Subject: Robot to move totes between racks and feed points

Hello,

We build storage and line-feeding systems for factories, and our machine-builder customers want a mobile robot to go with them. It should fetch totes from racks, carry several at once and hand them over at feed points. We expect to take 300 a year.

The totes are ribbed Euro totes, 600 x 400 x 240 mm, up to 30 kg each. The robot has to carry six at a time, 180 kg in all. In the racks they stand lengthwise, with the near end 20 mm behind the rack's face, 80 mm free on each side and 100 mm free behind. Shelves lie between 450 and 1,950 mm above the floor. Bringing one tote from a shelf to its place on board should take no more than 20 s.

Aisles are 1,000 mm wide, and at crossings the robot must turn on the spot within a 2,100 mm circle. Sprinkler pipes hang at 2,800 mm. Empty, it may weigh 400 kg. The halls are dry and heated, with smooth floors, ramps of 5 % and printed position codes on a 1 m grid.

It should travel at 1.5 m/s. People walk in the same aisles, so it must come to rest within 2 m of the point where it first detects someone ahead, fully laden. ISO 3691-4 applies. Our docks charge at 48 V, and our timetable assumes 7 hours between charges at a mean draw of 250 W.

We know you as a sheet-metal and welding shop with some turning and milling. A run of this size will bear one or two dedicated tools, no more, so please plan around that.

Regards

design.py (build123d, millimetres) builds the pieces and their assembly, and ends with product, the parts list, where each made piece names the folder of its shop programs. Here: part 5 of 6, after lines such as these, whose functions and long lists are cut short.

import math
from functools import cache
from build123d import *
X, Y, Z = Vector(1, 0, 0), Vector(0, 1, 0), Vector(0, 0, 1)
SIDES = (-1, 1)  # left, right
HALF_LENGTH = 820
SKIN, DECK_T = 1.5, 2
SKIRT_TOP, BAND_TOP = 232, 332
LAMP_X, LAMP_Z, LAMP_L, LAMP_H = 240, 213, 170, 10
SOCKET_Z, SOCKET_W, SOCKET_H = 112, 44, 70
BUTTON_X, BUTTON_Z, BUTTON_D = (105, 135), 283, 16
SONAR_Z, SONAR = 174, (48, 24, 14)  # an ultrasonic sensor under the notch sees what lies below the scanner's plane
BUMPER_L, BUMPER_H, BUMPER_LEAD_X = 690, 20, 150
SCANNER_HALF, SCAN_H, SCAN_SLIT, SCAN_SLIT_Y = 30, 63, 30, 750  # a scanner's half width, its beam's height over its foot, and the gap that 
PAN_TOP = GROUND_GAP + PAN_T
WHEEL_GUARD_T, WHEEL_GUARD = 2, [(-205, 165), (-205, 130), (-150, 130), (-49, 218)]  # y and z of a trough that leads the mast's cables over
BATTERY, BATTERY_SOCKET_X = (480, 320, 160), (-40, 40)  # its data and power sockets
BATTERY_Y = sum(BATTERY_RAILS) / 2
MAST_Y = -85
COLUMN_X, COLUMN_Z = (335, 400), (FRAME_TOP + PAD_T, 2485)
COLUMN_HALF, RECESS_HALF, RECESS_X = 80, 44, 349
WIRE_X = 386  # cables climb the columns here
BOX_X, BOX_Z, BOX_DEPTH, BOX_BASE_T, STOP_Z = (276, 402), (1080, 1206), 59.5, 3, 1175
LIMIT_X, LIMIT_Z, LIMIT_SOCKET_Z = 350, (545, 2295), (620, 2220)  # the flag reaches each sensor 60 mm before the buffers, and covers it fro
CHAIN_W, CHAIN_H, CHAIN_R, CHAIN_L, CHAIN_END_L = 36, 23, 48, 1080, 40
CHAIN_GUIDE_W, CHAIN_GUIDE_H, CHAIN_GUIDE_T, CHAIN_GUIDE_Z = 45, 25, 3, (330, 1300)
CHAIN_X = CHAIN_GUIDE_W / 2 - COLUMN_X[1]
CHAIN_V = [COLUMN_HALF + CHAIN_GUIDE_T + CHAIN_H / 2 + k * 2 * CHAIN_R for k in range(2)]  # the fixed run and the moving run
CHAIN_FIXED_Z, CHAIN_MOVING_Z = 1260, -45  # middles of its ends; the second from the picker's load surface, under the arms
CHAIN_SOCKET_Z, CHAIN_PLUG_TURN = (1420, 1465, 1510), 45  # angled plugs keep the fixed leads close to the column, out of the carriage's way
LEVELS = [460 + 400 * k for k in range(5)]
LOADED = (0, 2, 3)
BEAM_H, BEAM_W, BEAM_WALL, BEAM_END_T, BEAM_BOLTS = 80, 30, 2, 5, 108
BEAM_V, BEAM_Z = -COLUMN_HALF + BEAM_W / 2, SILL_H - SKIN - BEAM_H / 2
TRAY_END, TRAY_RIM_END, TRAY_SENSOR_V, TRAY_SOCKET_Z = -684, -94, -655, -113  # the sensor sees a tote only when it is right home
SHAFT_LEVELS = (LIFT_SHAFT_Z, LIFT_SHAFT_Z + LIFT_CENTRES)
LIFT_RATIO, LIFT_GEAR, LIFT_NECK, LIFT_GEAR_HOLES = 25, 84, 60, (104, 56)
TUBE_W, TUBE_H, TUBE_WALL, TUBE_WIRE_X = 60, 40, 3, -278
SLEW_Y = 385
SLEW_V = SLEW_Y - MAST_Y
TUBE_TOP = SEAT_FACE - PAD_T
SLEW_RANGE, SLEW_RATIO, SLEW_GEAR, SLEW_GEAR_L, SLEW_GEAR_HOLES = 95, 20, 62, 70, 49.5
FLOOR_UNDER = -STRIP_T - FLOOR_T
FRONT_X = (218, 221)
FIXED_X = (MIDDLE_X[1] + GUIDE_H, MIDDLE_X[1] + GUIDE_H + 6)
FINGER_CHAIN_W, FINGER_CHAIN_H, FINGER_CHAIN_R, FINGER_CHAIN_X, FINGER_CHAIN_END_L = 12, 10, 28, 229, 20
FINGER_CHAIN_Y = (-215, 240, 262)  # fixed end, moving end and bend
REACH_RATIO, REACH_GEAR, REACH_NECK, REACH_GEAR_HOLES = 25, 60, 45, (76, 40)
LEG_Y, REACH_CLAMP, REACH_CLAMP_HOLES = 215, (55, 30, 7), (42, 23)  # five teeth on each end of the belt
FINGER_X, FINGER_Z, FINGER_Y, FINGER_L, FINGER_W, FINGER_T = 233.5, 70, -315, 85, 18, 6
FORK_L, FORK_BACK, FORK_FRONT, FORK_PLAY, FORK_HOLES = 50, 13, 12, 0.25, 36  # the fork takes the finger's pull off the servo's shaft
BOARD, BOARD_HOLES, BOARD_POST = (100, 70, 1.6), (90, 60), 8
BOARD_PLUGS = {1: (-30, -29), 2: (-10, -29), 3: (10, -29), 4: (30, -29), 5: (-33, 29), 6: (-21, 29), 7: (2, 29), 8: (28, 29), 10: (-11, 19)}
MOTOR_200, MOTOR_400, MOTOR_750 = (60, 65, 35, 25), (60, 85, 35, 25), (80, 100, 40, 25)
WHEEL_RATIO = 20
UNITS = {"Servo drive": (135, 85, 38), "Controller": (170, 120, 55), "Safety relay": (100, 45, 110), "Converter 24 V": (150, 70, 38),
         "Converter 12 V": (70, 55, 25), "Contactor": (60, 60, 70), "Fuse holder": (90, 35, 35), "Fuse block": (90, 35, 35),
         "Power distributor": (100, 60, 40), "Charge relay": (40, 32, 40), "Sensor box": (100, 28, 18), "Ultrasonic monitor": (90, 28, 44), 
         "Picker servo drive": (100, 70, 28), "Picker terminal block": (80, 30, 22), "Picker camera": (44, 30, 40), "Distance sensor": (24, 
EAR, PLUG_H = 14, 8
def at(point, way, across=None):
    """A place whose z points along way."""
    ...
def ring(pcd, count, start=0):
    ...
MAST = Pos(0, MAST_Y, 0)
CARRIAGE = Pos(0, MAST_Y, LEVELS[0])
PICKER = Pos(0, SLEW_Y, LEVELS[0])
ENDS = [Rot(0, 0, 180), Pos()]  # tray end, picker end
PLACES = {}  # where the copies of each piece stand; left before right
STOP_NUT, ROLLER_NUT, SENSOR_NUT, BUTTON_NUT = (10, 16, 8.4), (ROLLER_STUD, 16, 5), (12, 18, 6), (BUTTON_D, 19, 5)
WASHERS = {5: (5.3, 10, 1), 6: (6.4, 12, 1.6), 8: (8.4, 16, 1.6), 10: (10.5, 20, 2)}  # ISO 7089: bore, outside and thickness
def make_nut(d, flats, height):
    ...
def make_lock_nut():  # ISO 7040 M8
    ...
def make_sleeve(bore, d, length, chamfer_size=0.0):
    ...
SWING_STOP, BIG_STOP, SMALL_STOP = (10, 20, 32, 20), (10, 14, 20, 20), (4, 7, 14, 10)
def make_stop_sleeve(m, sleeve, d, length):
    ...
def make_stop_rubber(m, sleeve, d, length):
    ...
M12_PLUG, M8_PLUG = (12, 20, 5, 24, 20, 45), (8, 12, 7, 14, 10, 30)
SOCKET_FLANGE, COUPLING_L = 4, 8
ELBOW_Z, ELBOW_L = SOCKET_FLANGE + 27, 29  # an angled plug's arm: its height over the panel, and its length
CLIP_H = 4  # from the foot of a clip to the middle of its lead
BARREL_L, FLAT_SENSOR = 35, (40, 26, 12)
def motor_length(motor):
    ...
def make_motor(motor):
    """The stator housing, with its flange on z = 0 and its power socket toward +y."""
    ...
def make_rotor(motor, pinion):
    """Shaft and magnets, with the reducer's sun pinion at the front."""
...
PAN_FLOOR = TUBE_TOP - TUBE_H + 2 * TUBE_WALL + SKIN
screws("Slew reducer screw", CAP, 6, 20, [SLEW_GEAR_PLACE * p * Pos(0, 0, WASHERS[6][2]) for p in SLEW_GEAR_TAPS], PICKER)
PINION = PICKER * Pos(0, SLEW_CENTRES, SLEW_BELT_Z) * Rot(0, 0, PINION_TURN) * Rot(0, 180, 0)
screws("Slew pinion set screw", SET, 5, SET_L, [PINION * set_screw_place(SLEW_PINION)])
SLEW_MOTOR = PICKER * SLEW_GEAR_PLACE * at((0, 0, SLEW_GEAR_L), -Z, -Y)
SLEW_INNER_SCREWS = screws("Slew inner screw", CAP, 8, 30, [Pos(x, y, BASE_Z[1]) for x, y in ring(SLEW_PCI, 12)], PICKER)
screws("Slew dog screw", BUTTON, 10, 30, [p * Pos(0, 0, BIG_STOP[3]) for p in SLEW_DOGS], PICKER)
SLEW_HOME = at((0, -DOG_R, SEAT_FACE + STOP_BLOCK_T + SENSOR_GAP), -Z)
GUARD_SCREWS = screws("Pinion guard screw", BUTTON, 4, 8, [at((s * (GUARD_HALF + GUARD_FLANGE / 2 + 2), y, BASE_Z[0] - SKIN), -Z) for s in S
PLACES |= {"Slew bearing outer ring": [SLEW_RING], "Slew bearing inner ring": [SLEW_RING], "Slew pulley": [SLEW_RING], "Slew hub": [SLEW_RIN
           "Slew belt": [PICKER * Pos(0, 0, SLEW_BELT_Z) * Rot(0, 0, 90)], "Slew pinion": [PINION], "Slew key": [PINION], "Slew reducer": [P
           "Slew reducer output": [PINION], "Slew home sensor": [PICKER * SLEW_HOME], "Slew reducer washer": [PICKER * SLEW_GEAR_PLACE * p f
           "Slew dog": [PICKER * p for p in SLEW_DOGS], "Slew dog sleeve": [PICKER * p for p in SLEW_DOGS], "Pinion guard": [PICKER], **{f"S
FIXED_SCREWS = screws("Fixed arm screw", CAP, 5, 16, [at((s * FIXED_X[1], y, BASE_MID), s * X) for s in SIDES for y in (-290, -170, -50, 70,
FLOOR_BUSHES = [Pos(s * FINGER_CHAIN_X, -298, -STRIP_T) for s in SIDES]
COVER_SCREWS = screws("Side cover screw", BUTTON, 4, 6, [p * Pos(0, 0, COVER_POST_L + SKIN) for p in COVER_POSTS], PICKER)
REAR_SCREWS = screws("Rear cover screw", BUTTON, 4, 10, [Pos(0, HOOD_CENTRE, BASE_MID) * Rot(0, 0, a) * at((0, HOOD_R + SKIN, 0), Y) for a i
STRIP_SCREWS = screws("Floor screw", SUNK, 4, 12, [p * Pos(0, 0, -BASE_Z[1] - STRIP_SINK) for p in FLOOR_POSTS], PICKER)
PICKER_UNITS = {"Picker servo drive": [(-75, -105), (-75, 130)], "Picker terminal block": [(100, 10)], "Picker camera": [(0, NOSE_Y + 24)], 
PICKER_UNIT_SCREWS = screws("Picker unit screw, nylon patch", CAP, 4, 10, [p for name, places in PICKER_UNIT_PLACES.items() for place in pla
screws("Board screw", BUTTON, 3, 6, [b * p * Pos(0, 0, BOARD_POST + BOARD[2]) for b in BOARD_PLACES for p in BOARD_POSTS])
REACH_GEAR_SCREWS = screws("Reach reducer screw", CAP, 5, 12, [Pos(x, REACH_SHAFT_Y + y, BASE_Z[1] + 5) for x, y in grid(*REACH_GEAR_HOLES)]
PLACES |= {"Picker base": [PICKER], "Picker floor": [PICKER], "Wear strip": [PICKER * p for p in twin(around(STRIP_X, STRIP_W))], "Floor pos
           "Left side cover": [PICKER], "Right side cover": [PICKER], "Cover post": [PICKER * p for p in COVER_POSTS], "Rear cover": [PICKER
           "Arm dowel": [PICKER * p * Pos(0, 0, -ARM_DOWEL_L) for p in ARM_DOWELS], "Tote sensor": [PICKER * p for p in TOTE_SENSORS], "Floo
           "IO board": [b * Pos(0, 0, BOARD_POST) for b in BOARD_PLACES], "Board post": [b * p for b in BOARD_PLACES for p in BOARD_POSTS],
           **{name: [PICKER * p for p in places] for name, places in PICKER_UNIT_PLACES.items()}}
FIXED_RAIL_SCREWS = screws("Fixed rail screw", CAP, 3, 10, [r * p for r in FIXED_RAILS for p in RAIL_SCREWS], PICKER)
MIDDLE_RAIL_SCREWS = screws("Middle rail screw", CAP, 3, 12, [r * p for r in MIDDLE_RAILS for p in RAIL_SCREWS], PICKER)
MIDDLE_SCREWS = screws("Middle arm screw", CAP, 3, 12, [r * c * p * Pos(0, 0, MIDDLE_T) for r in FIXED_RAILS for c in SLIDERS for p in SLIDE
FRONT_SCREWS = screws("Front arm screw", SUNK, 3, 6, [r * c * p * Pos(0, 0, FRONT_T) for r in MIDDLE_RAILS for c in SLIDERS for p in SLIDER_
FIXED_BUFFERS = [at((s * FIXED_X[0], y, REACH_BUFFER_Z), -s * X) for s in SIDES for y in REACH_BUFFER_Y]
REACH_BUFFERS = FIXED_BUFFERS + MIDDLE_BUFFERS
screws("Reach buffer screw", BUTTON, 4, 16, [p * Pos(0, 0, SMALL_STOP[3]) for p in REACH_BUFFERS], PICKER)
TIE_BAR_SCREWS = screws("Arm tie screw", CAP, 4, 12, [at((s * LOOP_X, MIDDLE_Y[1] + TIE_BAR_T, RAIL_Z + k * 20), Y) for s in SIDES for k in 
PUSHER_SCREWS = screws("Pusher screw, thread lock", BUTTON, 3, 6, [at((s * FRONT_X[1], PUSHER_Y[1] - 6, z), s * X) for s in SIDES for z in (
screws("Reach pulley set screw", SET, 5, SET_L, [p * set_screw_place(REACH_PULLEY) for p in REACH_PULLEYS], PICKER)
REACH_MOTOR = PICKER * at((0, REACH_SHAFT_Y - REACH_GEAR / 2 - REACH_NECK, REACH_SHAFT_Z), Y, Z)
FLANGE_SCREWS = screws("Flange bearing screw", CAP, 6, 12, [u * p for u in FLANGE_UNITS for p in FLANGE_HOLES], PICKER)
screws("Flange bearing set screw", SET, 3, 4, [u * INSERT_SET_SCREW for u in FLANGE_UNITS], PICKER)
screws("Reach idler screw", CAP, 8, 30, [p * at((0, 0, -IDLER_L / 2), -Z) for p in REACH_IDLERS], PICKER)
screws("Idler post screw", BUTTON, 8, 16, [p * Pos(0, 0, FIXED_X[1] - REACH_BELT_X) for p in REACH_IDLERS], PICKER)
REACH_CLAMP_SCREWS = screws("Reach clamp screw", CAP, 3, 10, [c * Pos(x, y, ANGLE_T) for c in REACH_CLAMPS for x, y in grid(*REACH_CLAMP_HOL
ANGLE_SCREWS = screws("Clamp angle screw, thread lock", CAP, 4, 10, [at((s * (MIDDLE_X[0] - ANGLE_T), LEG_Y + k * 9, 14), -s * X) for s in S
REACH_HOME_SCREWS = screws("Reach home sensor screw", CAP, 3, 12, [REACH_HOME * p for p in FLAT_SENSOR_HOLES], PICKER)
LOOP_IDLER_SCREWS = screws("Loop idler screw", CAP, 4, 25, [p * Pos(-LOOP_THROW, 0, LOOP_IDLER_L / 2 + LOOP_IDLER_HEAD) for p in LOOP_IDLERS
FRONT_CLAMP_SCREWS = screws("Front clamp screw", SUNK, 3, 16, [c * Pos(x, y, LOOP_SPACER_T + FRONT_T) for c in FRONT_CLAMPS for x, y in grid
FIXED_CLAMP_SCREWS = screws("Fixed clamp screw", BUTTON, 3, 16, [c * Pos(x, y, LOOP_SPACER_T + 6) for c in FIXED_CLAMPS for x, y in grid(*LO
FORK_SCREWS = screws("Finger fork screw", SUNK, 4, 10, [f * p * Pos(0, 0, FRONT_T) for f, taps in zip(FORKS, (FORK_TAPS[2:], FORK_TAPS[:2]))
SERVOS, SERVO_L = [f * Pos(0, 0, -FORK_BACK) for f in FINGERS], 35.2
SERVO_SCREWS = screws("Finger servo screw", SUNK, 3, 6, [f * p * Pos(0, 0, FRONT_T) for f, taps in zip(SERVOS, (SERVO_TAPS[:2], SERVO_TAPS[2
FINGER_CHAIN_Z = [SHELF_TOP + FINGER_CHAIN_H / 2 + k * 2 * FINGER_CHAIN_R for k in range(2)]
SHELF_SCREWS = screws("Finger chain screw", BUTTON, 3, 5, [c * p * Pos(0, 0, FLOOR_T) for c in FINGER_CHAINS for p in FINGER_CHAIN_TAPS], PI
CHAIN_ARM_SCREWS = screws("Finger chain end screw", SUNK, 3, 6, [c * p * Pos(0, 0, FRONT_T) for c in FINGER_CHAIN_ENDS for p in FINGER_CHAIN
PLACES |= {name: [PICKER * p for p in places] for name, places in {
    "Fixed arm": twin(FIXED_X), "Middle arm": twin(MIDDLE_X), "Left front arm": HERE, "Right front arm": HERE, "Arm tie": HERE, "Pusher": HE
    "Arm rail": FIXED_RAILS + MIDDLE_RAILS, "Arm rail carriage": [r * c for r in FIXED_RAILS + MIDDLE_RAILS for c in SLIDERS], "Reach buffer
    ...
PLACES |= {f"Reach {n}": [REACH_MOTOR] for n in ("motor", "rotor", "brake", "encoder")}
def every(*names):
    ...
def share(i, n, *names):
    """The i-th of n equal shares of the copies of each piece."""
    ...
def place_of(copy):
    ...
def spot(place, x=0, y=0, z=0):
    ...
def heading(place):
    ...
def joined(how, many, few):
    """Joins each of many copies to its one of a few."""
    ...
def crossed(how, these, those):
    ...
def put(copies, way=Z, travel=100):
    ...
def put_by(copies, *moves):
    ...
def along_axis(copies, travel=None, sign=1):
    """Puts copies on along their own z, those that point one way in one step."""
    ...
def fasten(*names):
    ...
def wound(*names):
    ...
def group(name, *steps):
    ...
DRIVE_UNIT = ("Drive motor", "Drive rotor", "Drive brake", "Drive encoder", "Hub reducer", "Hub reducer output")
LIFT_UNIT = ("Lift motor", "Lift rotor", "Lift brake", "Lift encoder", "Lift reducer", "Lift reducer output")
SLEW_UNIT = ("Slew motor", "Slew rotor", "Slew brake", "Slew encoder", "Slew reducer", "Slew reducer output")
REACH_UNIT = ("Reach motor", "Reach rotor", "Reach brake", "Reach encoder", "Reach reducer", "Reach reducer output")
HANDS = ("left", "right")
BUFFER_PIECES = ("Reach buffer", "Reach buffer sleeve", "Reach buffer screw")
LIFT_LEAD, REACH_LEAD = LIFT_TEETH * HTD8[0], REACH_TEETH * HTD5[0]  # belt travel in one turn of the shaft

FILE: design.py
COUPLES = [
    *[{"follows": f"{hand} wheel rotor", "drive": f"{hand} wheel", "ratio": WHEEL_RATIO, "between": share(i, 2, "Drive rotor", "Hub reducer output"), "unit": True} for i, hand in enumerate(HANDS)],
    *[{"follows": shaft, "drive": "lift", "ratio": 360 / LIFT_LEAD, "between": [f"Lift pulley-{2 * k + i + 1}", f"{clamp}-{i + 1}"], "belt": f"Lift belt-{i + 1}"}
      for k, (shaft, clamp) in enumerate((("lift shaft", "Lift belt tensioner"), ("top shaft", "Lift belt clamp"))) for i in range(2)],
    *[{"follows": "top shaft", "drive": "lift shaft", "between": [f"Lift pulley-{i + 3}", f"Lift pulley-{i + 1}"], "belt": f"Lift belt-{i + 1}"} for i in range(2)],
    {"follows": "lift rotor", "drive": "lift shaft", "ratio": LIFT_RATIO, "between": every("Lift rotor", "Lift reducer output"), "unit": True},
    {"follows": "slew pinion", "drive": "slew", "between": every("Slew pinion", "Slew pulley"), "belt": "Slew belt-1"},
    {"follows": "slew rotor", "drive": "slew pinion", "ratio": -SLEW_RATIO, "between": every("Slew rotor", "Slew reducer output"), "unit": True},
    {"follows": "reach shaft", "drive": "reach", "ratio": 360 / REACH_LEAD, "between": ["Reach pulley-1", "Reach belt clamp-1"], "belt": "Reach belt-1"},
    *[{"follows": f"{hand} reach idler", "drive": "reach shaft", "between": share(i, 2, "Reach idler wheel", "Reach pulley"), "belt": f"Reach belt-{i + 1}"} for i, hand in enumerate(HANDS)],
    {"follows": "right reach idler", "drive": "reach", "ratio": 360 / REACH_LEAD, "between": ["Reach idler wheel-2", "Reach belt clamp-2"], "belt": "Reach belt-2"},
    {"follows": "reach rotor", "drive": "reach shaft", "ratio": REACH_RATIO, "between": every("Reach rotor", "Reach reducer output"), "unit": True},
    {"follows": "front arms", "drive": "reach", "ratio": 1, "between": ["Loop clamp-1", "Loop clamp-3"], "belt": "Loop belt-1"},
]

JOINS = [
    *joined("weld", every("Inner web", "Bulkhead", "Floor rail"), every("Floor pan")),
    *crossed("weld", every("Inner web", "Outer web"), every("Bulkhead")), *crossed("weld", every("Floor rail"), every("Inner web")),
    *joined("weld", every("Castor bridge"), every("Bulkhead")), *crossed("weld", every("Castor bridge"), every("Outer web")),
    *joined("weld", every("Wheel bridge"), every("Inner web")), *joined("weld", every("Wheel bridge"), every("Outer web")), *joined("weld", every("Wheel bridge"), every("Drive seat")),
    *[j for web in ("Inner web", "Outer web") for j in joined("weld", every("Absorber wall"), every(web))], *joined("weld", every("Absorber lug"), every("Absorber wall")),
    *[j for web in ("Inner web", "Outer web") for j in joined("weld", every("Wheel guard"), every(web))], *joined("weld", every("Scanner plate"), every("Outer web")),
    *[j for name in ("Bumper beam", "Bulkhead", "Castor bridge") for j in joined("weld", every("Bumper strut"), every(name))],
    *crossed("weld", every("Middle bearer"), every("Inner web")), *crossed("weld", every("Deck bearer"), every("Outer web")),
    *joined("weld", every("Swing hub"), every("Swing arm")), *joined("weld", every("Swing cheek"), every("Swing hub")), *joined("press", every("Swing bush"), every("Swing hub")),
    *joined("weld", every("Band cap"), every("Band")), *joined("weld", every("Shoulder cheek"), every("Shoulder top")),
    *joined("glue", every("End lamp"), every("Tray end skirt")), *joined("glue", every("Top lamp"), every("Top hood")),
    *joined("weld", every("Foot cheek"), every("Foot plate")), *joined("weld", every("Foot gusset"), every("Foot plate")), *joined("weld", every("Foot gusset"), every("Foot cheek")),
    *joined("press", every("Foot dowel"), every("Wheel bridge")), *joined("press", every("Lift bearing inner ring"), every("Lift shaft") * 2),
    *[j for name in ("Beam end", "Tray", "Tray bracket") for j in joined("weld", every(name), every("Beam"))], *joined("weld", every("Tray bracket"), every("Tray")),
    *joined("glue", every("Tray sensor"), every("Tray")), *joined("glue", every("Tray clip"), every("Tray")), *joined("glue", every("Beam clip"), every("Beam")),
    *joined("rests", every("Tote")[1:], [f"Tray-{k + 1}" for k in LOADED[1:]]),
    *crossed("weld", every("Carriage tube"), every("Carriage cheek")), *joined("weld", every("Carriage tube")[1:], every("Slew seat")),
    *joined("weld", every("Roller lug", "Eccentric roller lug"), every("Carriage cheek")), *[j for name in ("Belt lug", "Buffer pad") for j in joined("weld", every(name), every("Carriage cheek"))],
    ["Cable bracket-1", "Carriage cheek-1", "weld"], ["Limit flag-1", "Carriage cheek-2", "weld"], *joined("weld", every("Carriage tube")[1:], every("Cable pan")),
    *joined("glue", every("Battery pad"), every("Battery strap")), *joined("press", every("Lead bush"), every("Right column")), *joined("press", every("Bumper cable bush"), every("Bumper beam")),
    *joined("press", every("Stop cable bush"), every("Stop base")), *joined("press", every("Floor cable bush"), every("Picker floor")), *joined("press", every("Tube cable bush"), ["Carriage tube-2"]),
    *joined("press", every("Arm dowel"), every("Picker base")), *joined("press", every("Rail pin"), every("Fixed arm", "Middle arm")),
    *joined("weld", every("Chain shelf"), every("Picker floor")), *joined("glue", every("Tote sensor"), every("Picker floor")), *joined("glue", every("Arm clip"), every("Left front arm", "Right front arm")),
    ["Rear lid-1", "Rear cover-1", "weld"],
]

# ---------------------------------------------------------------- cables

def cable(d, *way, finish="black rubber"):
    """A cable from corner to corner with round bends; a name in the list is the body that carries the corners after it."""
    corners, body = [], "chassis"
    for item in way:
        if isinstance(item, str):
            body = item
        else:
            corners.append((body, Vector(item)))
    through = []
    for (body, a), (next_body, b), k in zip(corners, corners[1:], range(len(corners))):
        along, first, last = (b - a).normalized(), k == 0, k == len(corners) - 2
        bend = min(4 * d, (b - a).length * (0.9 if first or last else 0.48))
        if body == next_body:  # between two bodies it hangs free
            through += [[body, [round(c, 1) for c in p], [round(c, 3) for c in along]] for p in (a if first else a + along * bend, b if last else b - along * bend)]
    return {"d": d, "finish": finish, "through": through}


def plug(copy, k):
    name = copy.rsplit("-", 1)[0]
    return (place_of(copy) * Pos(plug_x(name, k), 0, UNITS[name][2] + PLUG_H)).position


def header(board, number):
    return (PLACES["IO board"][board] * Pos(*BOARD_PLUGS[number], BOARD[2])).position


def rise(point, z):
    return [point, Vector(point.X, point.Y, z)]


def land(point, z):
    return rise(point, z)[::-1]


def link(d, a, b, z, **more):
    return cable(d, *(["slew"] if z > BAND_TOP else []), *rise(a, z), *land(b, z), **more)


def sockets(motor_place, motor):
    """The ways into a motor's power socket and into its encoder's."""
    side, length = motor[:2]
    return [[(motor_place * Pos(0, y + far, z)).position for far in (45, 0)] for y, z in ((side / 2 + 12, 18 - length), (side / 2 + 8, 13 - motor_length(motor)))]


def within(origin, *points):
    return [(origin * Pos(*p)).position for p in points]


def into_column(s, start, z, lane):
    """From a plug on the panel through the inner web, up the wheel guard's slope and into a column."""
    x, y, ((y0, z0), (y1, z1)) = s * lane[0], MAST_Y + lane[1], WHEEL_GUARD[2:]
    return [*rise(start, z), (s * 235, y - 88, z), (x, y - 88, z), (x, y, z0 + (y - y0) * (z1 - z0) / (y1 - y0) + 8), (x, y, COLUMN_Z[0] + 40)]


def plug_tip(socket, size, beyond=0):
    return (socket * Pos(0, 0, SOCKET_FLANGE + size[5] + beyond)).position


def up_to_chain(d, start, z, k):
    """From the panel up the left column to the back of one of the chain's sockets."""
    lane, top = ((371, -4), (378, 4), (384, 9))[k], CHAIN_SOCKET_Z[k]
    return cable(d, *into_column(-1, start, z, lane), *within(MAST, (-366, 12 * k, top - 300), (-366, 12 * k, top), (-368, 46, top), (-WIRE_X, 58, top), (-WIRE_X, COLUMN_HALF - M12_PLUG[2], top)))


def chain_run(x):
    """Down from the fixed end, round the bend, and up to the moving end."""
    top, end = CHAIN_FIXED_Z - CHAIN_END_L / 2 - LEVELS[0], CHAIN_MOVING_Z - CHAIN_END_L / 2
    bend = (top + end + math.pi * CHAIN_R - CHAIN_L) / 2
    return [["chassis", spot(CARRIAGE, x, CHAIN_V[0], top), [0, 0, -1]], ["lift", spot(CARRIAGE, x, CHAIN_V[0], bend), [0, 0, -1]],
            ["lift", spot(CARRIAGE, x, sum(CHAIN_V) / 2, bend - CHAIN_R), [0, 1, 0]], ["lift", spot(CARRIAGE, x, CHAIN_V[1], bend), [0, 0, 1]], ["lift", spot(CARRIAGE, x, CHAIN_V[1], end), [0, 0, 1]]]


def to_picker(d, k, **more):
    """From its plug down the column and through the chain, over the carriage's cheek and through its tube, then in a flat spiral that winds and unwinds with the slew, and up through the bearing."""
    socket, x, side = MAST * CHAIN_SOCKETS[k], CHAIN_X + (-7, 1, 8)[k], ((-3.5, -3), (3.8, -2.5), (0, 4.5))[k]
    over, low, level, down = 28 - 8 * k, TUBE_TOP - TUBE_H / 2 + side[1], PAN_FLOOR + 3.5 + 7 * k, (-291 - 8 * k, 135 + 5 * k)
    beside = [(-349, COLUMN_HALF + 22 - 8.5 * k, z) for z in (CHAIN_SOCKET_Z[k] - 75, CHAIN_GUIDE_Z[1] + 62 - 8 * k)] if k else []  # the upper two pass between the lower plugs and the column
    head = cable(d, *within(socket, (ELBOW_L, 0, ELBOW_Z), (ELBOW_L + 24, 0, ELBOW_Z)), *within(MAST, *beside, (x, CHAIN_V[0], CHAIN_GUIDE_Z[1] + 5), (x, CHAIN_V[0], CHAIN_FIXED_Z)))
    spiral = [(r * math.cos(a), r * math.sin(a), level) for j in range(12) for r, a in [(68 - 3.7 * j, math.radians(225 + 45 * j))]]
    rising = ring(30, 3, 30)[k]
    tail = cable(d, "lift", *within(CARRIAGE, (x, CHAIN_V[1], CHAIN_MOVING_Z), (x, CHAIN_V[1], over), (*down, over), (*down, low),
                                    (TUBE_WIRE_X + side[0], 250, low), (TUBE_WIRE_X + side[0], SLEW_V - 30, low)),
                 *within(PICKER, (-130, 40, level), (-72, 20, level), *spiral[:8]), "slew", *within(PICKER, *spiral[8:], (*rising, level + 8), (*rising, UNDER_FLOOR - LEVELS[0])),
                 *land(plug("Picker terminal block-1", k), UNDER_FLOOR))
    return head | more | {"through": head["through"] + chain_run(x) + tail["through"]}


def finger_run(i):
    """From the fixed end back to the bend, which goes as far as the middle arm, and forward to the moving end."""
    x, (fixed, moving, bend), (low, high) = SIDES[i] * FINGER_CHAIN_X, FINGER_CHAIN_Y, FINGER_CHAIN_Z
    return [["slew", spot(PICKER, x, fixed + FINGER_CHAIN_END_L / 2, low), [0, 1, 0]], ["reach", spot(PICKER, x, bend, low), [0, 1, 0]],
            ["reach", spot(PICKER, x, bend + FINGER_CHAIN_R, low + FINGER_CHAIN_R), [0, 0, 1]], ["reach", spot(PICKER, x, bend, high), [0, -1, 0]],
            ["front arms", spot(PICKER, x, moving + FINGER_CHAIN_END_L / 2, high), [0, -1, 0]]]


def finger_cable(i):
    s, (low, high), y = SIDES[i], FINGER_CHAIN_Z, FLOOR_BUSHES[i].position.Y
    x, clipped, z = s * FINGER_CHAIN_X, s * (FRONT_X[1] + CLIP_H), UNDER_FLOOR - LEVELS[0] - 14
    head = cable(4, "slew", *rise(plug("Picker terminal block-1", 3), UNDER_FLOOR - 14), *within(PICKER, (s * 125, -60, z), (s * 125, y, z), (x, y, z), (x, y, low + 1), (x, FINGER_CHAIN_Y[0], low + 1)))
    tail = cable(4, "front arms", *within(PICKER, (x, FINGER_CHAIN_Y[1], high), (x, 200, high), (clipped, 160, high), (clipped, FINGER_Y + FORK_BACK + SERVO_L, high)))
    return head | {"through": head["through"] + finger_run(i) + tail["through"]}


def tray_cables(k):
    """From the sensor through its clips to the plug, and from that plug's socket down the column to the sensor box."""
    (dx, v), socket, z = ring(23, 12, 120)[k], MAST * TRAY_SOCKETS[k], LEVELS[k] + TRAY_SOCKET_Z
    under_tray, under_beam = -SKIN - CLIP_H, BEAM_Z - BEAM_H / 2 - CLIP_H
    return [cable(3, *within(SHELVES[k], (0, TRAY_SENSOR_V + 30, under_tray), (0, -110, under_tray), (0, -95, under_beam), (-15, BEAM_V, under_beam), (-245, BEAM_V, under_beam)),
                  plug_tip(socket, M8_PLUG, 25), plug_tip(socket, M8_PLUG), **SIGNAL),
            cable(3, *into_column(-1, plug("Sensor box-1", k), 150 + 4 * k, (378 + dx, v)), *within(MAST, (-378 - dx, v, z), (-366, -45, z), (-354, BEAM_V, z), (-COLUMN_X[0] - M8_PLUG[2], BEAM_V, z)), **SIGNAL)]


def limit_cables(k):
    """From the sensor to its plug, and from that plug's socket down the column to the lift's drive."""
    sensor, socket, z = MAST * LIMITS[k], MAST * LIMIT_SOCKETS[k], LIMIT_SOCKET_Z[k]
    far, lane = plug_tip(socket, M8_PLUG, 15), ((370, 8), (376, 11))[k]
    return [cable(3, *within(sensor, (FLAT_SENSOR[0] / 2, 0, 6), (35, 0, 6)), *within(MAST, (372, COLUMN_HALF + 6, z + 25 * SIDES[k])), (WIRE_X, far.Y, z + 25 * SIDES[k]), far,
                  plug_tip(socket, M8_PLUG), **SIGNAL),
            cable(3, *into_column(1, plug("Servo drive-3", 3), 160 + 5 * k, lane), *within(MAST, (*lane, z), (370, 46, z), (WIRE_X, 58, z), (WIRE_X, COLUMN_HALF - M8_PLUG[2], z)), **SIGNAL)]


def scanner_cables(end, d, shift, **more):
    """One lead from each scanner to a plug on the panel."""
    (tray, picker), lane = [z + 25 + shift for z in SCANNER_Z], 220 + shift
    return [cable(d, (0, SCANNER_HALF - SCANNER_Y, tray), (0, -715, tray), (60, -620, 175 + shift), (60, -520, 175 + shift), *land(end, 215), **more),
            *[cable(d, *within(scanner, (0, -SCANNER_HALF, 25 + shift), (0, -SCANNER_HALF - 14, 25 + shift)), (s * 335, 742, picker + 15), (s * 290, 742, 170), (s * lane, 620, 175), (s * lane, 540, 175),
                    (s * (lane + 32), 490, 175), (s * (lane + 32), 300, 190), (s * (lane + 32), -100, 190), *land(end, 205), **more) for s, scanner in zip(SIDES, SCANNERS[1:])]]


def to_flank(d, start, z, end, **more):
    """From a plug on the panel through the inner web to the back of a switch."""
    return cable(d, *rise(start, z), (262, end.Y, z), (322, end.Y, end.Z), end, **more)


def to_band(d, start, z, end, **more):
    """From a plug on the panel up under the tray deck to the back of the brake release."""
    return cable(d, *rise(start, z), (end.X, -400, z), (end.X, -480, end.Z), end, **more)


def stop_cable(i):
    s, v = SIDES[i], -COLUMN_HALF - BOX_DEPTH / 2
    return cable(5, *into_column(s, plug("Safety relay-1", 1), 186, (384, -9)), *within(MAST, (s * 372, -20, BOX_MID - 120), (s * 372, -20, BOX_MID), (s * 374, -44, BOX_MID), (s * WIRE_X, -62, BOX_MID),
                 (s * WIRE_X, v, BOX_MID), (s * 332, v, BOX_MID), (s * 332, v, STOP_Z + 5), (s * (BOX_X[1] - 47), v, STOP_Z + 5)), **SAFE)


UNDER_FLOOR = LEVELS[0] + FLOOR_UNDER - 5
BATTERY_SOCKETS = [Vector(x, BATTERY_Y - BATTERY[1] / 2 - 16, PAN_TOP + 122.5) for x in BATTERY_SOCKET_X]
PACK_Z = BATTERY_SOCKETS[0].Z
RED, MOTOR_LEAD, ENCODER_LEAD, BUS, SAFE, SIGNAL = ({"finish": f"{colour} rubber"} for colour in ("red", "orange", "green", "purple", "yellow", "grey"))
ISOLATOR_STUDS = within(ISOLATOR, (16, 0, -ISOLATOR_DEPTH), (-16, 0, -ISOLATOR_DEPTH), (-16, 16, -ISOLATOR_DEPTH))
RELEASE_TERMINALS = within(RELEASE, *[(x, y, -RELEASE_DEPTH) for x, y in ((-14, -10), (0, -10), (14, -10), (-7, 4), (7, 4))])  # one pole for each brake, the supply, the NC contact

# Supply rails
#   48 V, 60 A: battery -> fuse 63 A -> isolator (in the right flank, lockable) -> contactor -> power distributor. Its ways go through 25 A fuses to servo drives 1 (left wheel), 2 (right wheel)
#         and 3 (lift), and through a 15 A fuse, the first chain plug and the picker's terminal block to picker servo drives 1 (reach) and 2 (slew), 8 A each.
#         The minus lead runs from the battery to the distributor's minus bar, and on to the fuse block's.
#   Charging, 30 A: socket -> charge relay with its 40 A fuse -> the main fuse's isolator side. The dock feeds the relay's coil through the pilot contact, so the pins are dead off the dock.
#         With a flat or tripped pack, a portable charger on this socket supplies the robot, and runs the lift up off the battery.
#   24 V, 10 A: isolator -> 10 A fuse -> 240 W converter -> safety relay, scanners, ultrasonic monitor, standby battery, floor camera, the drives' logic and brake supply, and both I/O boards (the second by the second chain plug).
#   24 V, 2 A, switched: a safe output of the safety relay -> third chain plug -> terminal block -> both finger servos.
#   24 V, 3 A, standby: standby battery -> brake release switch. It needs neither the main battery nor the isolator.
#   12 V, 5 A: isolator -> 3 A fuse -> 60 W converter -> controller.
# Each motor and its brake share a lead from their servo drive, whose brake output feeds the brake; each encoder has a lead of its own to that drive.
# Both stop buttons, both bumper strips, the safe outputs of the three scanners and of the ultrasonic monitor, the brake release's NC contact, the reset button and the contactor's mirror contact
# go to the safety relay, and so do the wheel drives' encoder outputs, by which it switches the fields. Each scanner also has an Ethernet lead to the controller, which slows down in the warning field.
# The corner scanners guard the picker end and both flanks, for travel, turns and picks. At the tray end the ultrasonic sensor guards the floor under the scanner's plane.
# On a trip the lift, slew and reach brake on their motors; after 0.5 s the relay takes their torque off on two channels (the picker's by the third chain plug) and cuts the fingers' 24 V.
# The wheels ramp down at 1 m/s2, which the tyres give under the laden robot down to a friction of 0.4: 1.5 s and 1.13 m from 1.5 m/s, in a protective field of 1.7 m. The relay watches the ramp,
# and takes their torque off and drops the contactor at standstill, after 1.7 s at the latest; the brakes then only hold. Where a field is cut short, as at the dock, it allows 0.2 m/s,
# from which the robot stops within the safety edge's depth. The slew's absolute encoder selects the reach drive's current limit. Toward a rack it is a pull of 150 N at the fingers, so that a tote
# that sticks high up lifts no castor. Facing the trays, where the robot pulls against itself, it is 250 N, which draws a full tote over the sill.
# The wheel and lift brakes each have a changeover pole of their own in the brake release switch. At 0 each hangs on its own drive alone. While the key is held at 1, both wheel brakes hang on the
# standby battery, and the robot can be pushed. While the key is held at 2 the lift's brake does, and the carriage sinks slowly against its drive's dynamic brake.
# The lift's limit sensors go to servo drive 3, which stops from full speed within 25 mm of either, and goes on toward that end at 50 mm/s at most.
# I/O board 1 drives the lamps, and reads the start button and, by the sensor box, the tray sensors. I/O board 2 feeds the picker camera and the picker drives' logic and brakes. It reads the
# home sensors on J7 (IN1, IN2), the tote sensors on J8 (IN6, IN7) and the distance sensor on J10 (0 to 10 V). CAN joins controller, safety relay, battery, drives, boards, finger servos and picker camera.
CABLES = [
    cable(8, BATTERY_SOCKETS[1] + 6 * X, (46, -380, PACK_Z), *land(plug("Fuse holder-1", 0), PACK_Z), **RED),
    cable(8, BATTERY_SOCKETS[1] - 6 * X, (34, -420, PACK_Z), *land(plug("Power distributor-1", 0), PACK_Z)),
    to_flank(8, plug("Fuse holder-1", 3), 140, ISOLATOR_STUDS[0], **RED), to_flank(8, plug("Contactor-1", 0), 172, ISOLATOR_STUDS[1], **RED), to_flank(6, plug("Fuse block-1", 2), 184, ISOLATOR_STUDS[2], **RED),
    link(8, plug("Contactor-1", 3), plug("Power distributor-1", 1), 160, **RED), link(6, plug("Power distributor-1", 0), plug("Fuse block-1", 3), 146),
    *[link(9, plug("Power distributor-1", 2 + i), plug(f"Servo drive-{i + 1}", 0), z) for i, z in enumerate((205, 180, 192))],
    link(6, plug("Fuse block-1", 0), plug("Converter 24 V-1", 0), 200), link(5, plug("Fuse block-1", 1), plug("Converter 12 V-1", 0), 125),
    *[link(4, plug("Converter 24 V-1", 1), plug(f"Servo drive-{k}", 3), 182 - 5 * k, **SIGNAL) for k in (1, 2, 3)],
    *[link(4, plug("Safety relay-1", 3), plug(f"Servo drive-{k}", 3), 188 + 5 * k, **SAFE) for k in (1, 2, 3)],
    cable(4, *rise(Vector(15, 0, PAN_TOP + 105), 186), *land(plug("Converter 24 V-1", 1), 186), **SIGNAL),
    link(6, plug("Charge relay-1", 0), plug("Fuse holder-1", 3), 168, **RED), link(6, plug("Charge relay-1", 1), plug("Power distributor-1", 0), 136),

    *[cable(d, *rise(plug("Charge relay-1", k), 175), (x, -620, 175), (x, -640, SOCKET_Z), (x - 40, -740, SOCKET_Z), (x - 40, 28 + SKIN - HALF_LENGTH, SOCKET_Z), **lead) for d, k, x, lead in ((9, 2, 38, {}), (3, 3, 52, SIGNAL))],
    link(4, plug("Converter 24 V-1", 2), plug("Standby battery-1", 0), 176, **SIGNAL), to_band(4, plug("Standby battery-1", 3), 186, RELEASE_TERMINALS[3], **SIGNAL),
    *[to_band(4, plug(f"Servo drive-{k + 1}", 1), 180, RELEASE_TERMINALS[k], **SIGNAL) for k in range(3)], to_band(4, plug("Safety relay-1", 1), 186, RELEASE_TERMINALS[4], **SAFE),
    cable(4, SONAR_PLACE.position, (0, -785, SONAR_Z), (-55, -765, SONAR_Z), (-55, -600, SONAR_Z), *land(plug("Ultrasonic monitor-1", 2), SONAR_Z), **SIGNAL),
    link(4, plug("Converter 24 V-1", 2), plug("Ultrasonic monitor-1", 0), 130, **SIGNAL), link(4, plug("Ultrasonic monitor-1", 3), plug("Safety relay-1", 2), 190, **SAFE),
    *[link(4, plug(f"Servo drive-{k}", 2), plug("Safety relay-1", 2), 200, **ENCODER_LEAD) for k in (1, 2)], link(5, plug("Safety relay-1", 0), plug("Controller-1", 1), 196, **BUS),
    link(3, plug("Contactor-1", 2), plug("Safety relay-1", 1), 194, **SAFE), link(5, plug("Sensor box-1", 5), header(0, 7), 140, **SIGNAL),
    cable(5, BATTERY_SOCKETS[0], (-40, -120, PACK_Z), *land(plug("Controller-1", 1), PACK_Z), **BUS),
    link(5, plug("Converter 12 V-1", 3), plug("Controller-1", 0), 140), link(5, plug("Converter 24 V-1", 2), plug("Safety relay-1", 0), 192), link(5, plug("Converter 24 V-1", 3), header(0, 1), 128),
    link(5, plug("Safety relay-1", 3), plug("Contactor-1", 1), 198, **SAFE), link(5, plug("Controller-1", 1), header(0, 3), 134, **BUS),
    *[link(5, header(0, 4) if k == 3 else plug("Servo drive-3", 3), plug(f"Servo drive-{k}", 3), 116, **BUS) for k in (1, 2, 3)],
    cable(5, *rise(Vector(-15, 0, PAN_TOP + 105), 178), *land(plug("Controller-1", 2), 178), **BUS),
    *[cable(d, *rise(plug(f"Servo drive-{i + 1}", k), way[0].Z), (way[0].X, -110, way[0].Z), f"{hand} swing arm", way[0] - 40 * Y, *way, **lead)
      for i, hand in enumerate(HANDS) for d, k, way, lead in zip((8, 6), (1, 2), sockets(DRIVE_MOTORS[i], MOTOR_400), (MOTOR_LEAD, ENCODER_LEAD))],
    *[cable(d, *rise(plug("Servo drive-3", k), 190), (way[0].X, way[0].Y, 190), *way, **lead) for d, k, way, lead in zip((10, 6), (1, 2), sockets(LIFT_MOTOR, MOTOR_750), (MOTOR_LEAD, ENCODER_LEAD))],
    *scanner_cables(plug("Safety relay-1", 2), 5, 0, **SAFE), *scanner_cables(plug("Controller-1", 2), 5, 8, **BUS),
    *[cable(4, *within(end, (BUMPER_LEAD_X, BUMPER_Y, BUMPER_Z), (BUMPER_LEAD_X, 630, BUMPER_Z), (BUMPER_LEAD_X, 630, 182), (BUMPER_LEAD_X, 530, 182), (246, 500, 182), (246, 50, 190)),
            *land(plug("Safety relay-1", 2), 205), **SAFE) for end in ENDS],
    stop_cable(0), stop_cable(1),
    *[cable(3, (x, 26 - HALF_LENGTH, BUTTON_Z), (x, -480, BUTTON_Z), *land(end, 205), **SIGNAL) for x, end in zip(BUTTON_X, (header(0, 8), plug("Safety relay-1", 1)))],
    *[cable(3, (s * LAMP_X, SKIN + 10 - HALF_LENGTH, LAMP_Z), (s * LAMP_X, -700, LAMP_Z), (s * 200, -620, 190), (s * 200, -520, 190), *land(header(0, 5), 212), **SIGNAL) for s in SIDES],
    *[lead for k in range(len(LEVELS)) for lead in tray_cables(k)], *limit_cables(0), *limit_cables(1),
    cable(3, *into_column(1, plug("Controller-1", 3), 172, (383, 9)), *within(MAST, (375, 22, TOP_WIRE_Z - 200), (375, 22, TOP_WIRE_Z), (170, 22, TOP_WIRE_Z), (120, 50, TOP_WIRE_Z - 10), (120, 50, COLUMN_Z[1]))),
    cable(3, *into_column(1, header(0, 6), 177, (388, 2)), *within(MAST, (380, 18, TOP_WIRE_Z - 200), (380, 18, TOP_WIRE_Z + 2), (220, 18, TOP_WIRE_Z + 2), (140, -40, TOP_WIRE_Z - 10), (140, -40, SHAFT_LEVELS[1]),
                                                                  (140, 8 - COLUMN_HALF, SHAFT_LEVELS[1])), **SIGNAL),
    up_to_chain(7, plug("Power distributor-1", 5), 178, 0), up_to_chain(6, header(0, 2), 142, 1), up_to_chain(5, plug("Safety relay-1", 3), 185, 2) | SAFE,
    to_picker(7, 0), to_picker(6, 1), to_picker(5, 2, **SAFE),
    {"d": CHAIN_H, "finish": "black plastic", "through": chain_run(CHAIN_X)},  # the energy chains' links
    *[{"d": FINGER_CHAIN_H, "finish": "black plastic", "through": finger_run(i)} for i in range(2)],
    *[cable(d, "slew", *rise(plug("Picker terminal block-1", k), z), (-45, SLEW_Y + 45 * s, z), *land(plug(f"Picker servo drive-{n + 1}", way), z), **lead)
      for n, s in enumerate(SIDES) for d, k, way, z, lead in ((5, 0, 0, UNDER_FLOOR, {}), (4, 2, 3, UNDER_FLOOR - 6, SAFE))],
    link(6, plug("Picker terminal block-1", 1), header(1, 1), UNDER_FLOOR - 6), link(4, header(1, 2), plug("Picker terminal block-1", 3), UNDER_FLOOR - 12, **BUS),
    link(4, header(1, 4), plug("Picker servo drive-1", 3), UNDER_FLOOR - 6, **BUS),
    link(4, plug("Picker servo drive-1", 3), plug("Picker servo drive-2", 3), UNDER_FLOOR - 6, **BUS),
    *[cable(d, "slew", *rise(plug("Picker servo drive-1", k), UNDER_FLOOR), (way[0].X, SLEW_Y - 20 * k, way[0].Z), *way, **lead)
      for d, k, way, lead in zip((6, 5), (1, 2), sockets(REACH_MOTOR, MOTOR_200), (MOTOR_LEAD, ENCODER_LEAD))],
    *[cable(d, "slew", *rise(plug("Picker servo drive-2", k), UNDER_FLOOR), (way[0].X - 10 * k, way[0].Y, UNDER_FLOOR), way[0] - 10 * k * X, way[1], **lead)
      for d, k, way, lead in zip((6, 5), (1, 2), sockets(SLEW_MOTOR, MOTOR_200), (MOTOR_LEAD, ENCODER_LEAD))],
    *[cable(4, "slew", *within(PLACES[name][0], (0, UNITS[name][1] / 2, 25), (0, 60, 25)), *land(header(1, k), LEVELS[0] - 35), **SIGNAL) for name, k in (("Picker camera", 4), ("Distance sensor", 10))],
    link(3, (PICKER * SLEW_HOME * Pos(0, 0, -BARREL_L)).position, header(1, 7), LEVELS[0] - 28, **SIGNAL),
    cable(3, "slew", *within(PICKER, (FIXED_X[0] - 6, LEG_Y, 40), (FIXED_X[0] - 6, LEG_Y, -35), (FIXED_X[0] - 6, 100, -35), (135, 60, -35), (135, -60, -30)), *land(header(1, 7), LEVELS[0] - 30), **SIGNAL),
    *[cable(3, "slew", *within(sensor, (0, 30, -4), (0, 45, -4), (0, 65, -14)), *land(header(1, 8) + pin * Y, UNDER_FLOOR - 9), **SIGNAL) for sensor, pin in zip(PLACES["Tote sensor"], (1.25, 3.75))],
    finger_cable(0), finger_cable(1),
]


# ---------------------------------------------------------------- order of assembly

def drive_steps(i):
    hand, out = HANDS[i], SIDES[i] * X

    def mine(*names):
        return share(i, 2, *names)

    def stop(k):
        past_bearer = 50 * Y * (k % 2)
        return put(share(k, 4, "Swing stop", "Swing stop sleeve"), -Z, 200) + along_axis(share(k, 4, "Swing stop screw")) + put_by(share(k, 4, "Swing stop nut"), -15 * out, -40 * out + 30 * Z + past_bearer, 200 * Z)

    return [
        *stop(2 * i),
        *group(f"{hand} drive", put(mine("Swing arm")), put(mine("Swing hub"), out, 20), put(mine("Swing cheek"), out, 80), along_axis(mine("Swing bush"), 25, -1), put(mine(*DRIVE_UNIT), out, 200), along_axis(mine("Hub reducer screw")),
               put(mine("Drive wheel", "Drive tyre"), out, 60), along_axis(mine("Wheel screw, thread lock"))),
        *put(f"@{hand} drive", -Z, 220), *put(mine("Swing pin"), out, 145), *put(mine("Pin keeper"), Z, 20), *along_axis(mine("Keeper screw")), *stop(2 * i + 1),
        *put(mine("Absorber body", "Absorber rod", "Absorber spring"), Z, 70),  # with the wheel hanging, the eyes lie at the absorber's extended length, and its pins go in without load
        *along_axis(mine("Absorber pin"), 130), *along_axis(mine("Absorber pin washer"), 15), *along_axis(mine("Absorber pin nut"), 15)]


def board_steps(i):
    return put(share(i, 2, "Board post"), Z, 10) + put(share(i, 2, "IO board"), Z, 20) + along_axis(share(i, 2, "Board screw"))


def column_steps(i):
    hand, inward = HANDS[i], -SIDES[i] * X

    def mine(*names):
        return share(i, 2, *names)

    return [
        *group(f"{hand} foot", put(mine("Foot plate")), put(mine("Foot cheek")), put(mine("Foot gusset"), -Y)),
        *group(f"{hand} column", put(f"{hand.title()} column-1"), put(f"@{hand} foot", -Z, 200), along_axis(mine("Column screw", "Foot cheek screw")),
               put(mine("Bearing block"), inward, 40), along_axis(mine("Bearing block screw")),
               along_axis(mine("Lift buffer"), 10), put(mine("Guide track"), inward, 30), along_axis(mine("Guide track screw")),
               put("Lead bush-1", inward, 30) + put(every("Lift limit sensor"), Y, 20) + fasten("Limit sensor screw") if i else put(every("Chain socket"), Y, 20),
               along_axis(every("Sensor socket")[len(LEVELS):] if i else every("Sensor socket")[:len(LEVELS)], 20))]


def shaft_steps(i):
    def mine(*names):
        return share(i, 2, *names)

    drive = put("Lift reducer key-1", Z, 10) + put(every(*LIFT_UNIT), X, 400) if i == 0 else []
    # Each bearing is pressed on by its inner ring, flush with the shaft's end, while the other end stands on the anvil.
    bearings = [put(share(2 * k + i, 4, "Lift bearing outer ring", "Lift bearing inner ring"), s * X, 20) for k, s in enumerate(SIDES)]
    return group(("lift shaft", "top shaft")[i], put(mine("Lift shaft")), drive, put(mine("Lift pulley key"), Z, 10), along_axis(mine("Lift pulley"), 90),
                 along_axis(mine("Lift spacer"), 30), *bearings, along_axis(mine("Lift pulley set screw"), 20))


def arm_steps(i):
    hand, inward = HANDS[i], -SIDES[i] * X
    front, fixed = f"Loop clamp-{i + 1}", f"Loop clamp-{i + 3}"

    def mine(*names):
        return share(i, 2, *names)

    def buffer(k):
        return put(share(k, len(REACH_BUFFERS), *BUFFER_PIECES[:2]), inward, 20) + along_axis(share(k, len(REACH_BUFFERS), BUFFER_PIECES[2]))

    return [
        *group(f"{hand} finger", put(mine("Finger fork")), put(mine("Finger"), Z, 40), put(mine("Finger servo", "Finger servo output"), Y, 25)),
        *group(f"{hand} front arm", put(f"{hand.title()} front arm-1"), put(f"@{hand} finger", -inward, 60), along_axis(mine("Finger fork screw", "Finger servo screw")),
               put(mine("Finger chain end", "Arm clip"), -inward, 20), along_axis(mine("Finger chain end screw"))),
        *group(f"{hand} arm", put(mine("Fixed arm")), put(share(i, 4, "Rail pin"), inward, 10), put(share(i, 4, "Arm rail", "Arm rail carriage"), inward, 20), along_axis(mine("Fixed rail screw")),
               buffer(2 * i), buffer(2 * i + 1),
               put(mine("Flange bearing housing", "Flange bearing insert"), inward, 20), along_axis(mine("Flange bearing screw")),
               put(mine("Idler post"), inward, 20), along_axis(mine("Idler post screw")), put(mine("Reach idler wheel", "Reach idler sleeve"), inward, 20), along_axis(mine("Reach idler screw")),
               put(every("Reach home sensor"), inward, 30) + fasten("Reach home sensor screw") if i else [],
               put(mine("Middle arm"), inward, 20), along_axis(mine("Middle arm screw")), put(share(i + 2, 4, "Rail pin"), inward, 10),
               put(share(i + 2, 4, "Arm rail", "Arm rail carriage"), inward, 20), along_axis(mine("Middle rail screw")), buffer(len(FIXED_BUFFERS) + i),
               put(mine("Clamp angle"), inward, 20), along_axis(mine("Clamp angle screw, thread lock")),
               put(mine("Loop idler wheel", "Loop idler sleeve"), Z, 40), along_axis(mine("Loop idler screw")), [{"put": mine("Loop belt"), "in_place": "wound"}],
               put(f"Loop spacer-{i + 3}", Z, 40), put_by(fixed, 2.5 * inward, 40 * Z), along_axis(mine("Fixed clamp screw")),
               put(f"@{hand} front arm", inward, 60), along_axis(mine("Front arm screw")), put(f"Loop spacer-{i + 1}", Z, 40), put_by(front, -2.5 * inward, 40 * Z), along_axis(mine("Front clamp screw")))]


def scanner_steps(k):
    return along_axis(share(k, len(SCANNERS), "Scanner screw", "Scanner levelling screw"))


def stop_steps(i):
    hand, out = HANDS[i], SIDES[i] * X
    return [*put(share(i, 2, "Stop base"), -Y), *along_axis(share(i, 2, "Stop base screw")), *put(share(i, 2, "Stop post"), -Y, 20), *put(share(i, 2, "Stop cable bush"), -Y, 40),
            *group(f"{hand} stop", put(f"{hand.title()} stop housing-1"), put(share(i, 2, "Emergency stop body", "Emergency stop head"), out, 30),
                   put(share(i, 2, "Emergency stop nut"), -out, 20), put(share(i, 2, "Emergency stop contacts"), -out, 20)),
            *put(f"@{hand} stop", -Y), *along_axis(share(i, 2, "Stop housing screw", "Stop front screw"))]


# Set screws, roller nuts, the belt tension screws, and the screws of idlers, idler posts and stops go in with thread lock.
ORDER = [
    # Frame and running gear
    *put("Floor pan-1"), *put(every("Inner web")), *put(every("Floor rail"), Z, 220), *put(every("Wheel bridge")), *put("Drive seat-1"),
    *[step for i, s in enumerate(SIDES) for step in put(share(i, 2, "Bulkhead"), s * Y) + put(share(i, 2, "Castor bridge"), s * Y)],
    *[step for i, s in enumerate(SIDES) for step in put(share(i, 2, "Outer web"), s * X)], *put(every("Absorber wall")), *put(every("Absorber lug")),
    *put(every("Wheel guard"), -Z, 200), *put(every("Middle bearer", "Deck bearer")),
    *[step for i, s in enumerate(SIDES) for step in put(share(i, 2, "Bumper strut"), s * Y, 200) + put(share(i, 2, "Bumper beam"), s * Y) + put(share(i, 2, "Scanner plate"), Y)],
    *along_axis(every("Bumper cable bush"), 10), *[step for i, s in enumerate(SIDES) for step in put(share(i, 2, "Bumper strip"), s * Y, 20)], *along_axis(every("Bumper screw"), 40),
    *put(every("Castor plate", "Castor fork", "Castor wheel"), -Z, 140), *fasten("Castor screw, thread lock"), *drive_steps(0), *drive_steps(1),
    # Electrics in the chassis
    *put_by("Floor camera-1", 20 * Y, 220 * Z), *fasten("Floor camera screw"),
    *group("panel", put("Electrical panel-1"), put(every(*PANEL_UNITS)), fasten("Unit screw, thread lock", "Standby battery screw, nylon patch"), board_steps(0)), *put("@panel", Z, 220), *fasten("Panel screw"),
    *put_by(every("Isolator", "Isolator knob"), -30 * X, 250 * Z), *fasten("Isolator screw"),
    *put("Battery-1", Z, 220),
    *[step for i in range(2) for step in group(f"strap {i + 1}", put(share(i, 2, "Battery strap")), put(share(i, 2, "Battery pad"), -Z, 200)) + put(f"@strap {i + 1}", Z, 220)], *fasten("Strap screw"),
    *group("tray end scanner", put("Scanner riser-1"), put("Scanner-1"), scanner_steps(0)), *put("@tray end scanner"), *fasten("Scanner bracket screw"),
    *put(every("Scanner")[1:], Y), *scanner_steps(1), *scanner_steps(2),
    *put(every("Deck post"), Z, 120),
    # Mast
    *column_steps(0), *column_steps(1), *shaft_steps(0), *shaft_steps(1),

    *group("carriage", put("Slew seat-1"), put(every("Carriage tube")[1:], -Z), put("Carriage cheek-1", -X), put("Carriage tube-1", -Z), put("Carriage cheek-2", X), put("Cable bracket-1", -X),
           put("Limit flag-1", X), put("Cable pan-1", -Z), put(every("Belt lug"), -Y), put(every("Roller lug", "Eccentric roller lug"), -Y),
           *[put(share(i, 2, "Buffer pad"), s * X) for i, s in enumerate(SIDES)],
           *[put(share(k, 6, f"{kind} stud", f"{kind} ring"), heading(PLACES[f"{kind} stud"][k]), 25) for kind in ("Roller", "Eccentric roller") for k in range(6)],
           along_axis(every("Roller washer", "Roller nut"), 16, -1), along_axis(every("Tube cable bush"), 10)),
    *group("mast", put("@left column"), put("@lift shaft", X, 40), put("@top shaft", X, 40), put("@carriage", X, 60), wound("Lift belt"), put("@right column", X, 100),
           put("Top tie-1"), fasten("Top tie screw"), *[put_by(share(i, 2, "Lift belt clamp", "Lift belt tensioner"), -10 * Y, -120 * s * X) for i, s in enumerate(SIDES)],
           put(every("Lift clamp washer"), Y, 5), fasten("Lift clamp screw", "Belt tension screw"), put("Antenna-1")),  # the lower clamps are locked once the belts are taut
    *put("@mast", Z, 150), *[step for screw in every("Foot screw") for step in along_axis([screw], 60)], *put(every("Foot dowel"), Z, 25), *along_axis(every("Lift reducer screw"), 300),
    *put_by("Lift guard-1", 108 * Z, 130 * Y, 300 * Z), *[step for i, s in enumerate(SIDES) for step in put_by(share(i, 2, "Pulley cap"), -80 * s * X, 30 * Z)],
    *put("Picker deck-1", Y, 900), *fasten("Lift guard screw", "Picker deck screw"),
    *put("Chain guide-1", Y, 40), *fasten("Chain guide screw"), *put(every("Lift chain", "Chain moving end"), Y, 40), *fasten("Chain fixed end screw", "Chain moving end screw"), *put(every("Chain plug"), Y, 20),
    # Slew and picker
    *put(every("Slew bearing outer ring", "Slew bearing inner ring")), *fasten("Slew outer screw"), *put("Slew pulley-1"), *fasten("Slew pulley screw"), *put("Slew hub-1"),
    *arm_steps(0), *arm_steps(1),
    *group("reach shaft", put("Reach shaft-1"), put("Reach reducer key-1", Z, 10), put(every(*REACH_UNIT), X, 320), put(every("Reach pulley key"), Z, 10), along_axis(every("Reach pulley"), 80),
           along_axis(every("Reach pulley set screw"), 15)),
    *group("picker", put("Picker base-1"), *[put(share(i, 2, "Slew dog", "Slew dog sleeve"), -Z, 10) for i in range(2)], fasten("Slew dog screw"), put("Slew home sensor-1", -Z, 30), put("Sensor nut-1", -Z, 20),
           put("@reach shaft"), fasten("Reach reducer screw"), put("@left arm", -X), put("@right arm", X), fasten("Fixed arm screw", "Flange bearing set screw"),
           along_axis(every("Arm dowel"), 20), wound("Reach belt"),
           put_by("Reach belt clamp-1", -6 * Z, 60 * X), put_by("Reach belt clamp-2", -6 * Z, -60 * X), fasten("Reach clamp screw"),
           put("Pusher-1", Y), fasten("Pusher screw, thread lock"), put("Arm tie-1", Z), fasten("Arm tie screw"), put(every(*SLEW_UNIT)), put(every("Slew reducer washer"), -Z, 5), fasten("Slew reducer screw"),
           put("Slew key-1", heading(PINION * at((0, 0, 0), Y)), 10), put("Slew pinion-1", -Z, 40), along_axis(every("Slew pinion set screw"), 15),
           put(every(*PICKER_UNITS)), fasten("Picker unit screw, nylon patch"), board_steps(1), put(every("Floor post"), Z, 20),
           along_axis(every("Cover post"), 10), put("Left side cover-1", -X, 120), put("Right side cover-1", X, 120), fasten("Side cover screw")),
    *put("@picker", Z, 150), *fasten("Slew inner screw"), *wound("Slew belt"),  # the belt lies slack round the fixed pulley before the picker is set down, and is now led over the pinion
    *put_by("Slew stop block-1", -45 * Y, 400 * X), *put_by(every("Stop block screw"), -70 * Z, 700 * Y), *put("Pinion guard-1", Y, 250), *fasten("Pinion guard screw"),
    *group("picker floor", put("Picker floor-1"), put(every("Chain shelf")), put(every("Finger chain"), Z, 20), along_axis(every("Finger chain screw"), 10), put(every("Floor cable bush"), Z, 10),
           put(every("Tote sensor"), -Z, 20)),
    *put_by("@picker floor", 2 * Z, -700 * Y), *put(every("Wear strip"), Z, 20), *fasten("Floor screw"),
    *group("rear cover", put("Rear cover-1"), put("Rear lid-1", -Y)), *put("@rear cover", Z, 400), *fasten("Rear cover screw"),
    # Trays and covers
    *[step for k in range(len(LEVELS)) for step in
      group(f"tray {k + 1}", put(share(k, 5, "Beam")), put(share(k, 5, "Beam end")), put(share(k, 5, "Tray bracket"), -Y), put(share(k, 5, "Tray")), put(share(k, 5, "Tray sensor", "Tray clip", "Beam clip"), -Z, 20))
      + put(f"@tray {k + 1}", -Y, 150) + put(share(k, 5, "Beam shim"), -Y, 40) + along_axis(share(k, 10, "Beam screw") + share(k + 5, 10, "Beam screw"))], *along_axis(every("Sensor plug"), 12),
    *[step for i, hand in enumerate(HANDS) for step in
      group(f"{hand} shoulder", put(share(i, 2, "Shoulder top")), put(share(i, 2, "Shoulder cheek"), -Z, 300)) + put(f"@{hand} shoulder", Z, 300)], *fasten("Shoulder screw"),
    *stop_steps(0), *stop_steps(1),
    *group("tray end skirt", put("Tray end skirt-1"), put(every("End lamp", "Charging socket"), Y, 20), put("Ultrasonic sensor-1", -Y, 20), fasten("Socket screw", "Ultrasonic sensor screw")),
    *put("@tray end skirt", -Y, 300), *put_by("Picker end skirt-1", 120 * Z, 300 * Y), *fasten("End skirt screw"), *put("Side skirt-1", -X), *put("Switch skirt-1", X), *fasten("Side skirt screw"),
    *group("band", put("Band-1"), put("Band cap-1"), put(every("Start button", "Reset button"), -Y, 30), put(every("Button nut"), Y, 30),
           put(every("Brake release switch", "Brake release key"), Y, 70), fasten("Brake release screw")), *put("@band", -Y, 200), *fasten("Band screw"),
    *put_by("Tray deck-1", 4 * Z, -700 * Y), *fasten("Tray deck screw"),
    *group("top hood", put("Top hood-1"), put("Top lamp-1", Y, 20)), *put("@top hood", -Y), *fasten("Top hood screw"),
    *put_by(every("Tote"), 30 * Z, -700 * Y),
]


if __name__ == "__main__":
    assembly = Compound(children=[
        *[p * make_floor_pan() for p in PLACES["Floor pan"]],  # Floor pan
        *[p * make_inner_web() for p in PLACES["Inner web"]],  # Inner web
        *[p * make_outer_web() for p in PLACES["Outer web"]],  # Outer web
        *[p * make_bulkhead() for p in PLACES["Bulkhead"]],  # Bulkhead
        *[p * make_castor_bridge() for p in PLACES["Castor bridge"]],  # Castor bridge
        *[p * make_wheel_bridge() for p in PLACES["Wheel bridge"]],  # Wheel bridge
        *[p * make_drive_seat() for p in PLACES["Drive seat"]],  # Drive seat
        *[p * make_floor_rail() for p in PLACES["Floor rail"]],  # Floor rail
        *[p * make_absorber_wall() for p in PLACES["Absorber wall"]],  # Absorber wall
        *[p * make_absorber_lug() for p in PLACES["Absorber lug"]],  # Absorber lug
        *[p * make_wheel_guard() for p in PLACES["Wheel guard"]],  # Wheel guard
        *[p * make_bumper_strut() for p in PLACES["Bumper strut"]],  # Bumper strut
        *[p * make_middle_bearer() for p in PLACES["Middle bearer"]],  # Middle bearer
        *[p * make_deck_bearer() for p in PLACES["Deck bearer"]],  # Deck bearer
        *[p * make_castor_plate() for p in PLACES["Castor plate"]],  # Castor plate
        *[p * make_castor_fork() for p in PLACES["Castor fork"]],  # Castor fork
        *[p * make_castor_wheel() for p in PLACES["Castor wheel"]],  # Castor wheel
        *[p * make_swing_arm() for p in PLACES["Swing arm"]],  # Swing arm
        *[p * make_swing_hub() for p in PLACES["Swing hub"]],  # Swing hub
        *[p * make_swing_cheek() for p in PLACES["Swing cheek"]],  # Swing cheek
        *[p * make_swing_bush() for p in PLACES["Swing bush"]],  # Swing bush
        *[p * make_swing_pin() for p in PLACES["Swing pin"]],  # Swing pin
        *[p * make_pin_keeper() for p in PLACES["Pin keeper"]],  # Pin keeper
        *[p * make_absorber_pin() for p in PLACES["Absorber pin"]],  # Absorber pin
        *[p * make_sleeve(*WASHERS[8]) for p in PLACES["Absorber pin washer"]],  # Absorber pin washer
        *[p * make_lock_nut() for p in PLACES["Absorber pin nut"]],  # Absorber pin nut
        *[p * make_stop_rubber(*SWING_STOP) for p in PLACES["Swing stop"]],  # Swing stop
        *[p * make_stop_sleeve(*SWING_STOP) for p in PLACES["Swing stop sleeve"]],  # Swing stop sleeve
        *[p * make_nut(*STOP_NUT) for p in PLACES["Swing stop nut"]],  # Swing stop nut
        *[p * make_absorber_body() for p in PLACES["Absorber body"]],  # Absorber body
        *[p * make_absorber_rod() for p in PLACES["Absorber rod"]],  # Absorber rod
        *[p * make_absorber_spring() for p in PLACES["Absorber spring"]],  # Absorber spring
        *[p * make_hub_reducer() for p in PLACES["Hub reducer"]],  # Hub reducer
        *[p * make_hub_reducer_output() for p in PLACES["Hub reducer output"]],  # Hub reducer output
        *[p * make_drive_wheel() for p in PLACES["Drive wheel"]],  # Drive wheel
        *[p * make_drive_tyre() for p in PLACES["Drive tyre"]],  # Drive tyre
        *[p * make_motor(MOTOR_400) for p in PLACES["Drive motor"]],  # Drive motor
        *[p * make_rotor(MOTOR_400, 19.5) for p in PLACES["Drive rotor"]],  # Drive rotor
        *[p * make_brake(MOTOR_400) for p in PLACES["Drive brake"]],  # Drive brake
        *[p * make_encoder(MOTOR_400) for p in PLACES["Drive encoder"]],  # Drive encoder
        *[p * make_unit("Servo drive", True) for p in PLACES["Servo drive"]],  # Servo drive
        *[p * make_unit("Controller", True) for p in PLACES["Controller"]],  # Controller
        *[p * make_unit("Safety relay") for p in PLACES["Safety relay"]],  # Safety relay
        *[p * make_unit("Converter 24 V", True) for p in PLACES["Converter 24 V"]],  # Converter 24 V
        *[p * make_unit("Converter 12 V") for p in PLACES["Converter 12 V"]],  # Converter 12 V
        *[p * make_unit("Contactor") for p in PLACES["Contactor"]],  # Contactor
        *[p * make_isolator() for p in PLACES["Isolator"]],  # Isolator
        *[p * make_isolator_knob() for p in PLACES["Isolator knob"]],  # Isolator knob
        *[p * make_brake_release_switch() for p in PLACES["Brake release switch"]],  # Brake release switch
        *[p * make_brake_release_key() for p in PLACES["Brake release key"]],  # Brake release key
        *[p * make_unit("Fuse holder") for p in PLACES["Fuse holder"]],  # Fuse holder
        *[p * make_unit("Fuse block") for p in PLACES["Fuse block"]],  # Fuse block
        *[p * make_unit("Power distributor") for p in PLACES["Power distributor"]],  # Power distributor
        *[p * make_unit("Charge relay") for p in PLACES["Charge relay"]],  # Charge relay
        *[p * make_unit("Sensor box") for p in PLACES["Sensor box"]],  # Sensor box
        *[p * make_unit("Ultrasonic monitor") for p in PLACES["Ultrasonic monitor"]],  # Ultrasonic monitor
        *[p * make_unit("Standby battery") for p in PLACES["Standby battery"]],  # Standby battery
        *[p * make_electrical_panel() for p in PLACES["Electrical panel"]],  # Electrical panel
        *[p * make_battery() for p in PLACES["Battery"]],  # Battery
        *[p * make_battery_strap() for p in PLACES["Battery strap"]],  # Battery strap
        *[p * make_floor_camera() for p in PLACES["Floor camera"]],  # Floor camera
        *[p * make_battery_pad() for p in PLACES["Battery pad"]],  # Battery pad
        *[p * make_tray_end_skirt() for p in PLACES["Tray end skirt"]],  # Tray end skirt
        *[p * make_picker_end_skirt() for p in PLACES["Picker end skirt"]],  # Picker end skirt
        *[p * make_side_skirt() for p in PLACES["Side skirt"]],  # Side skirt
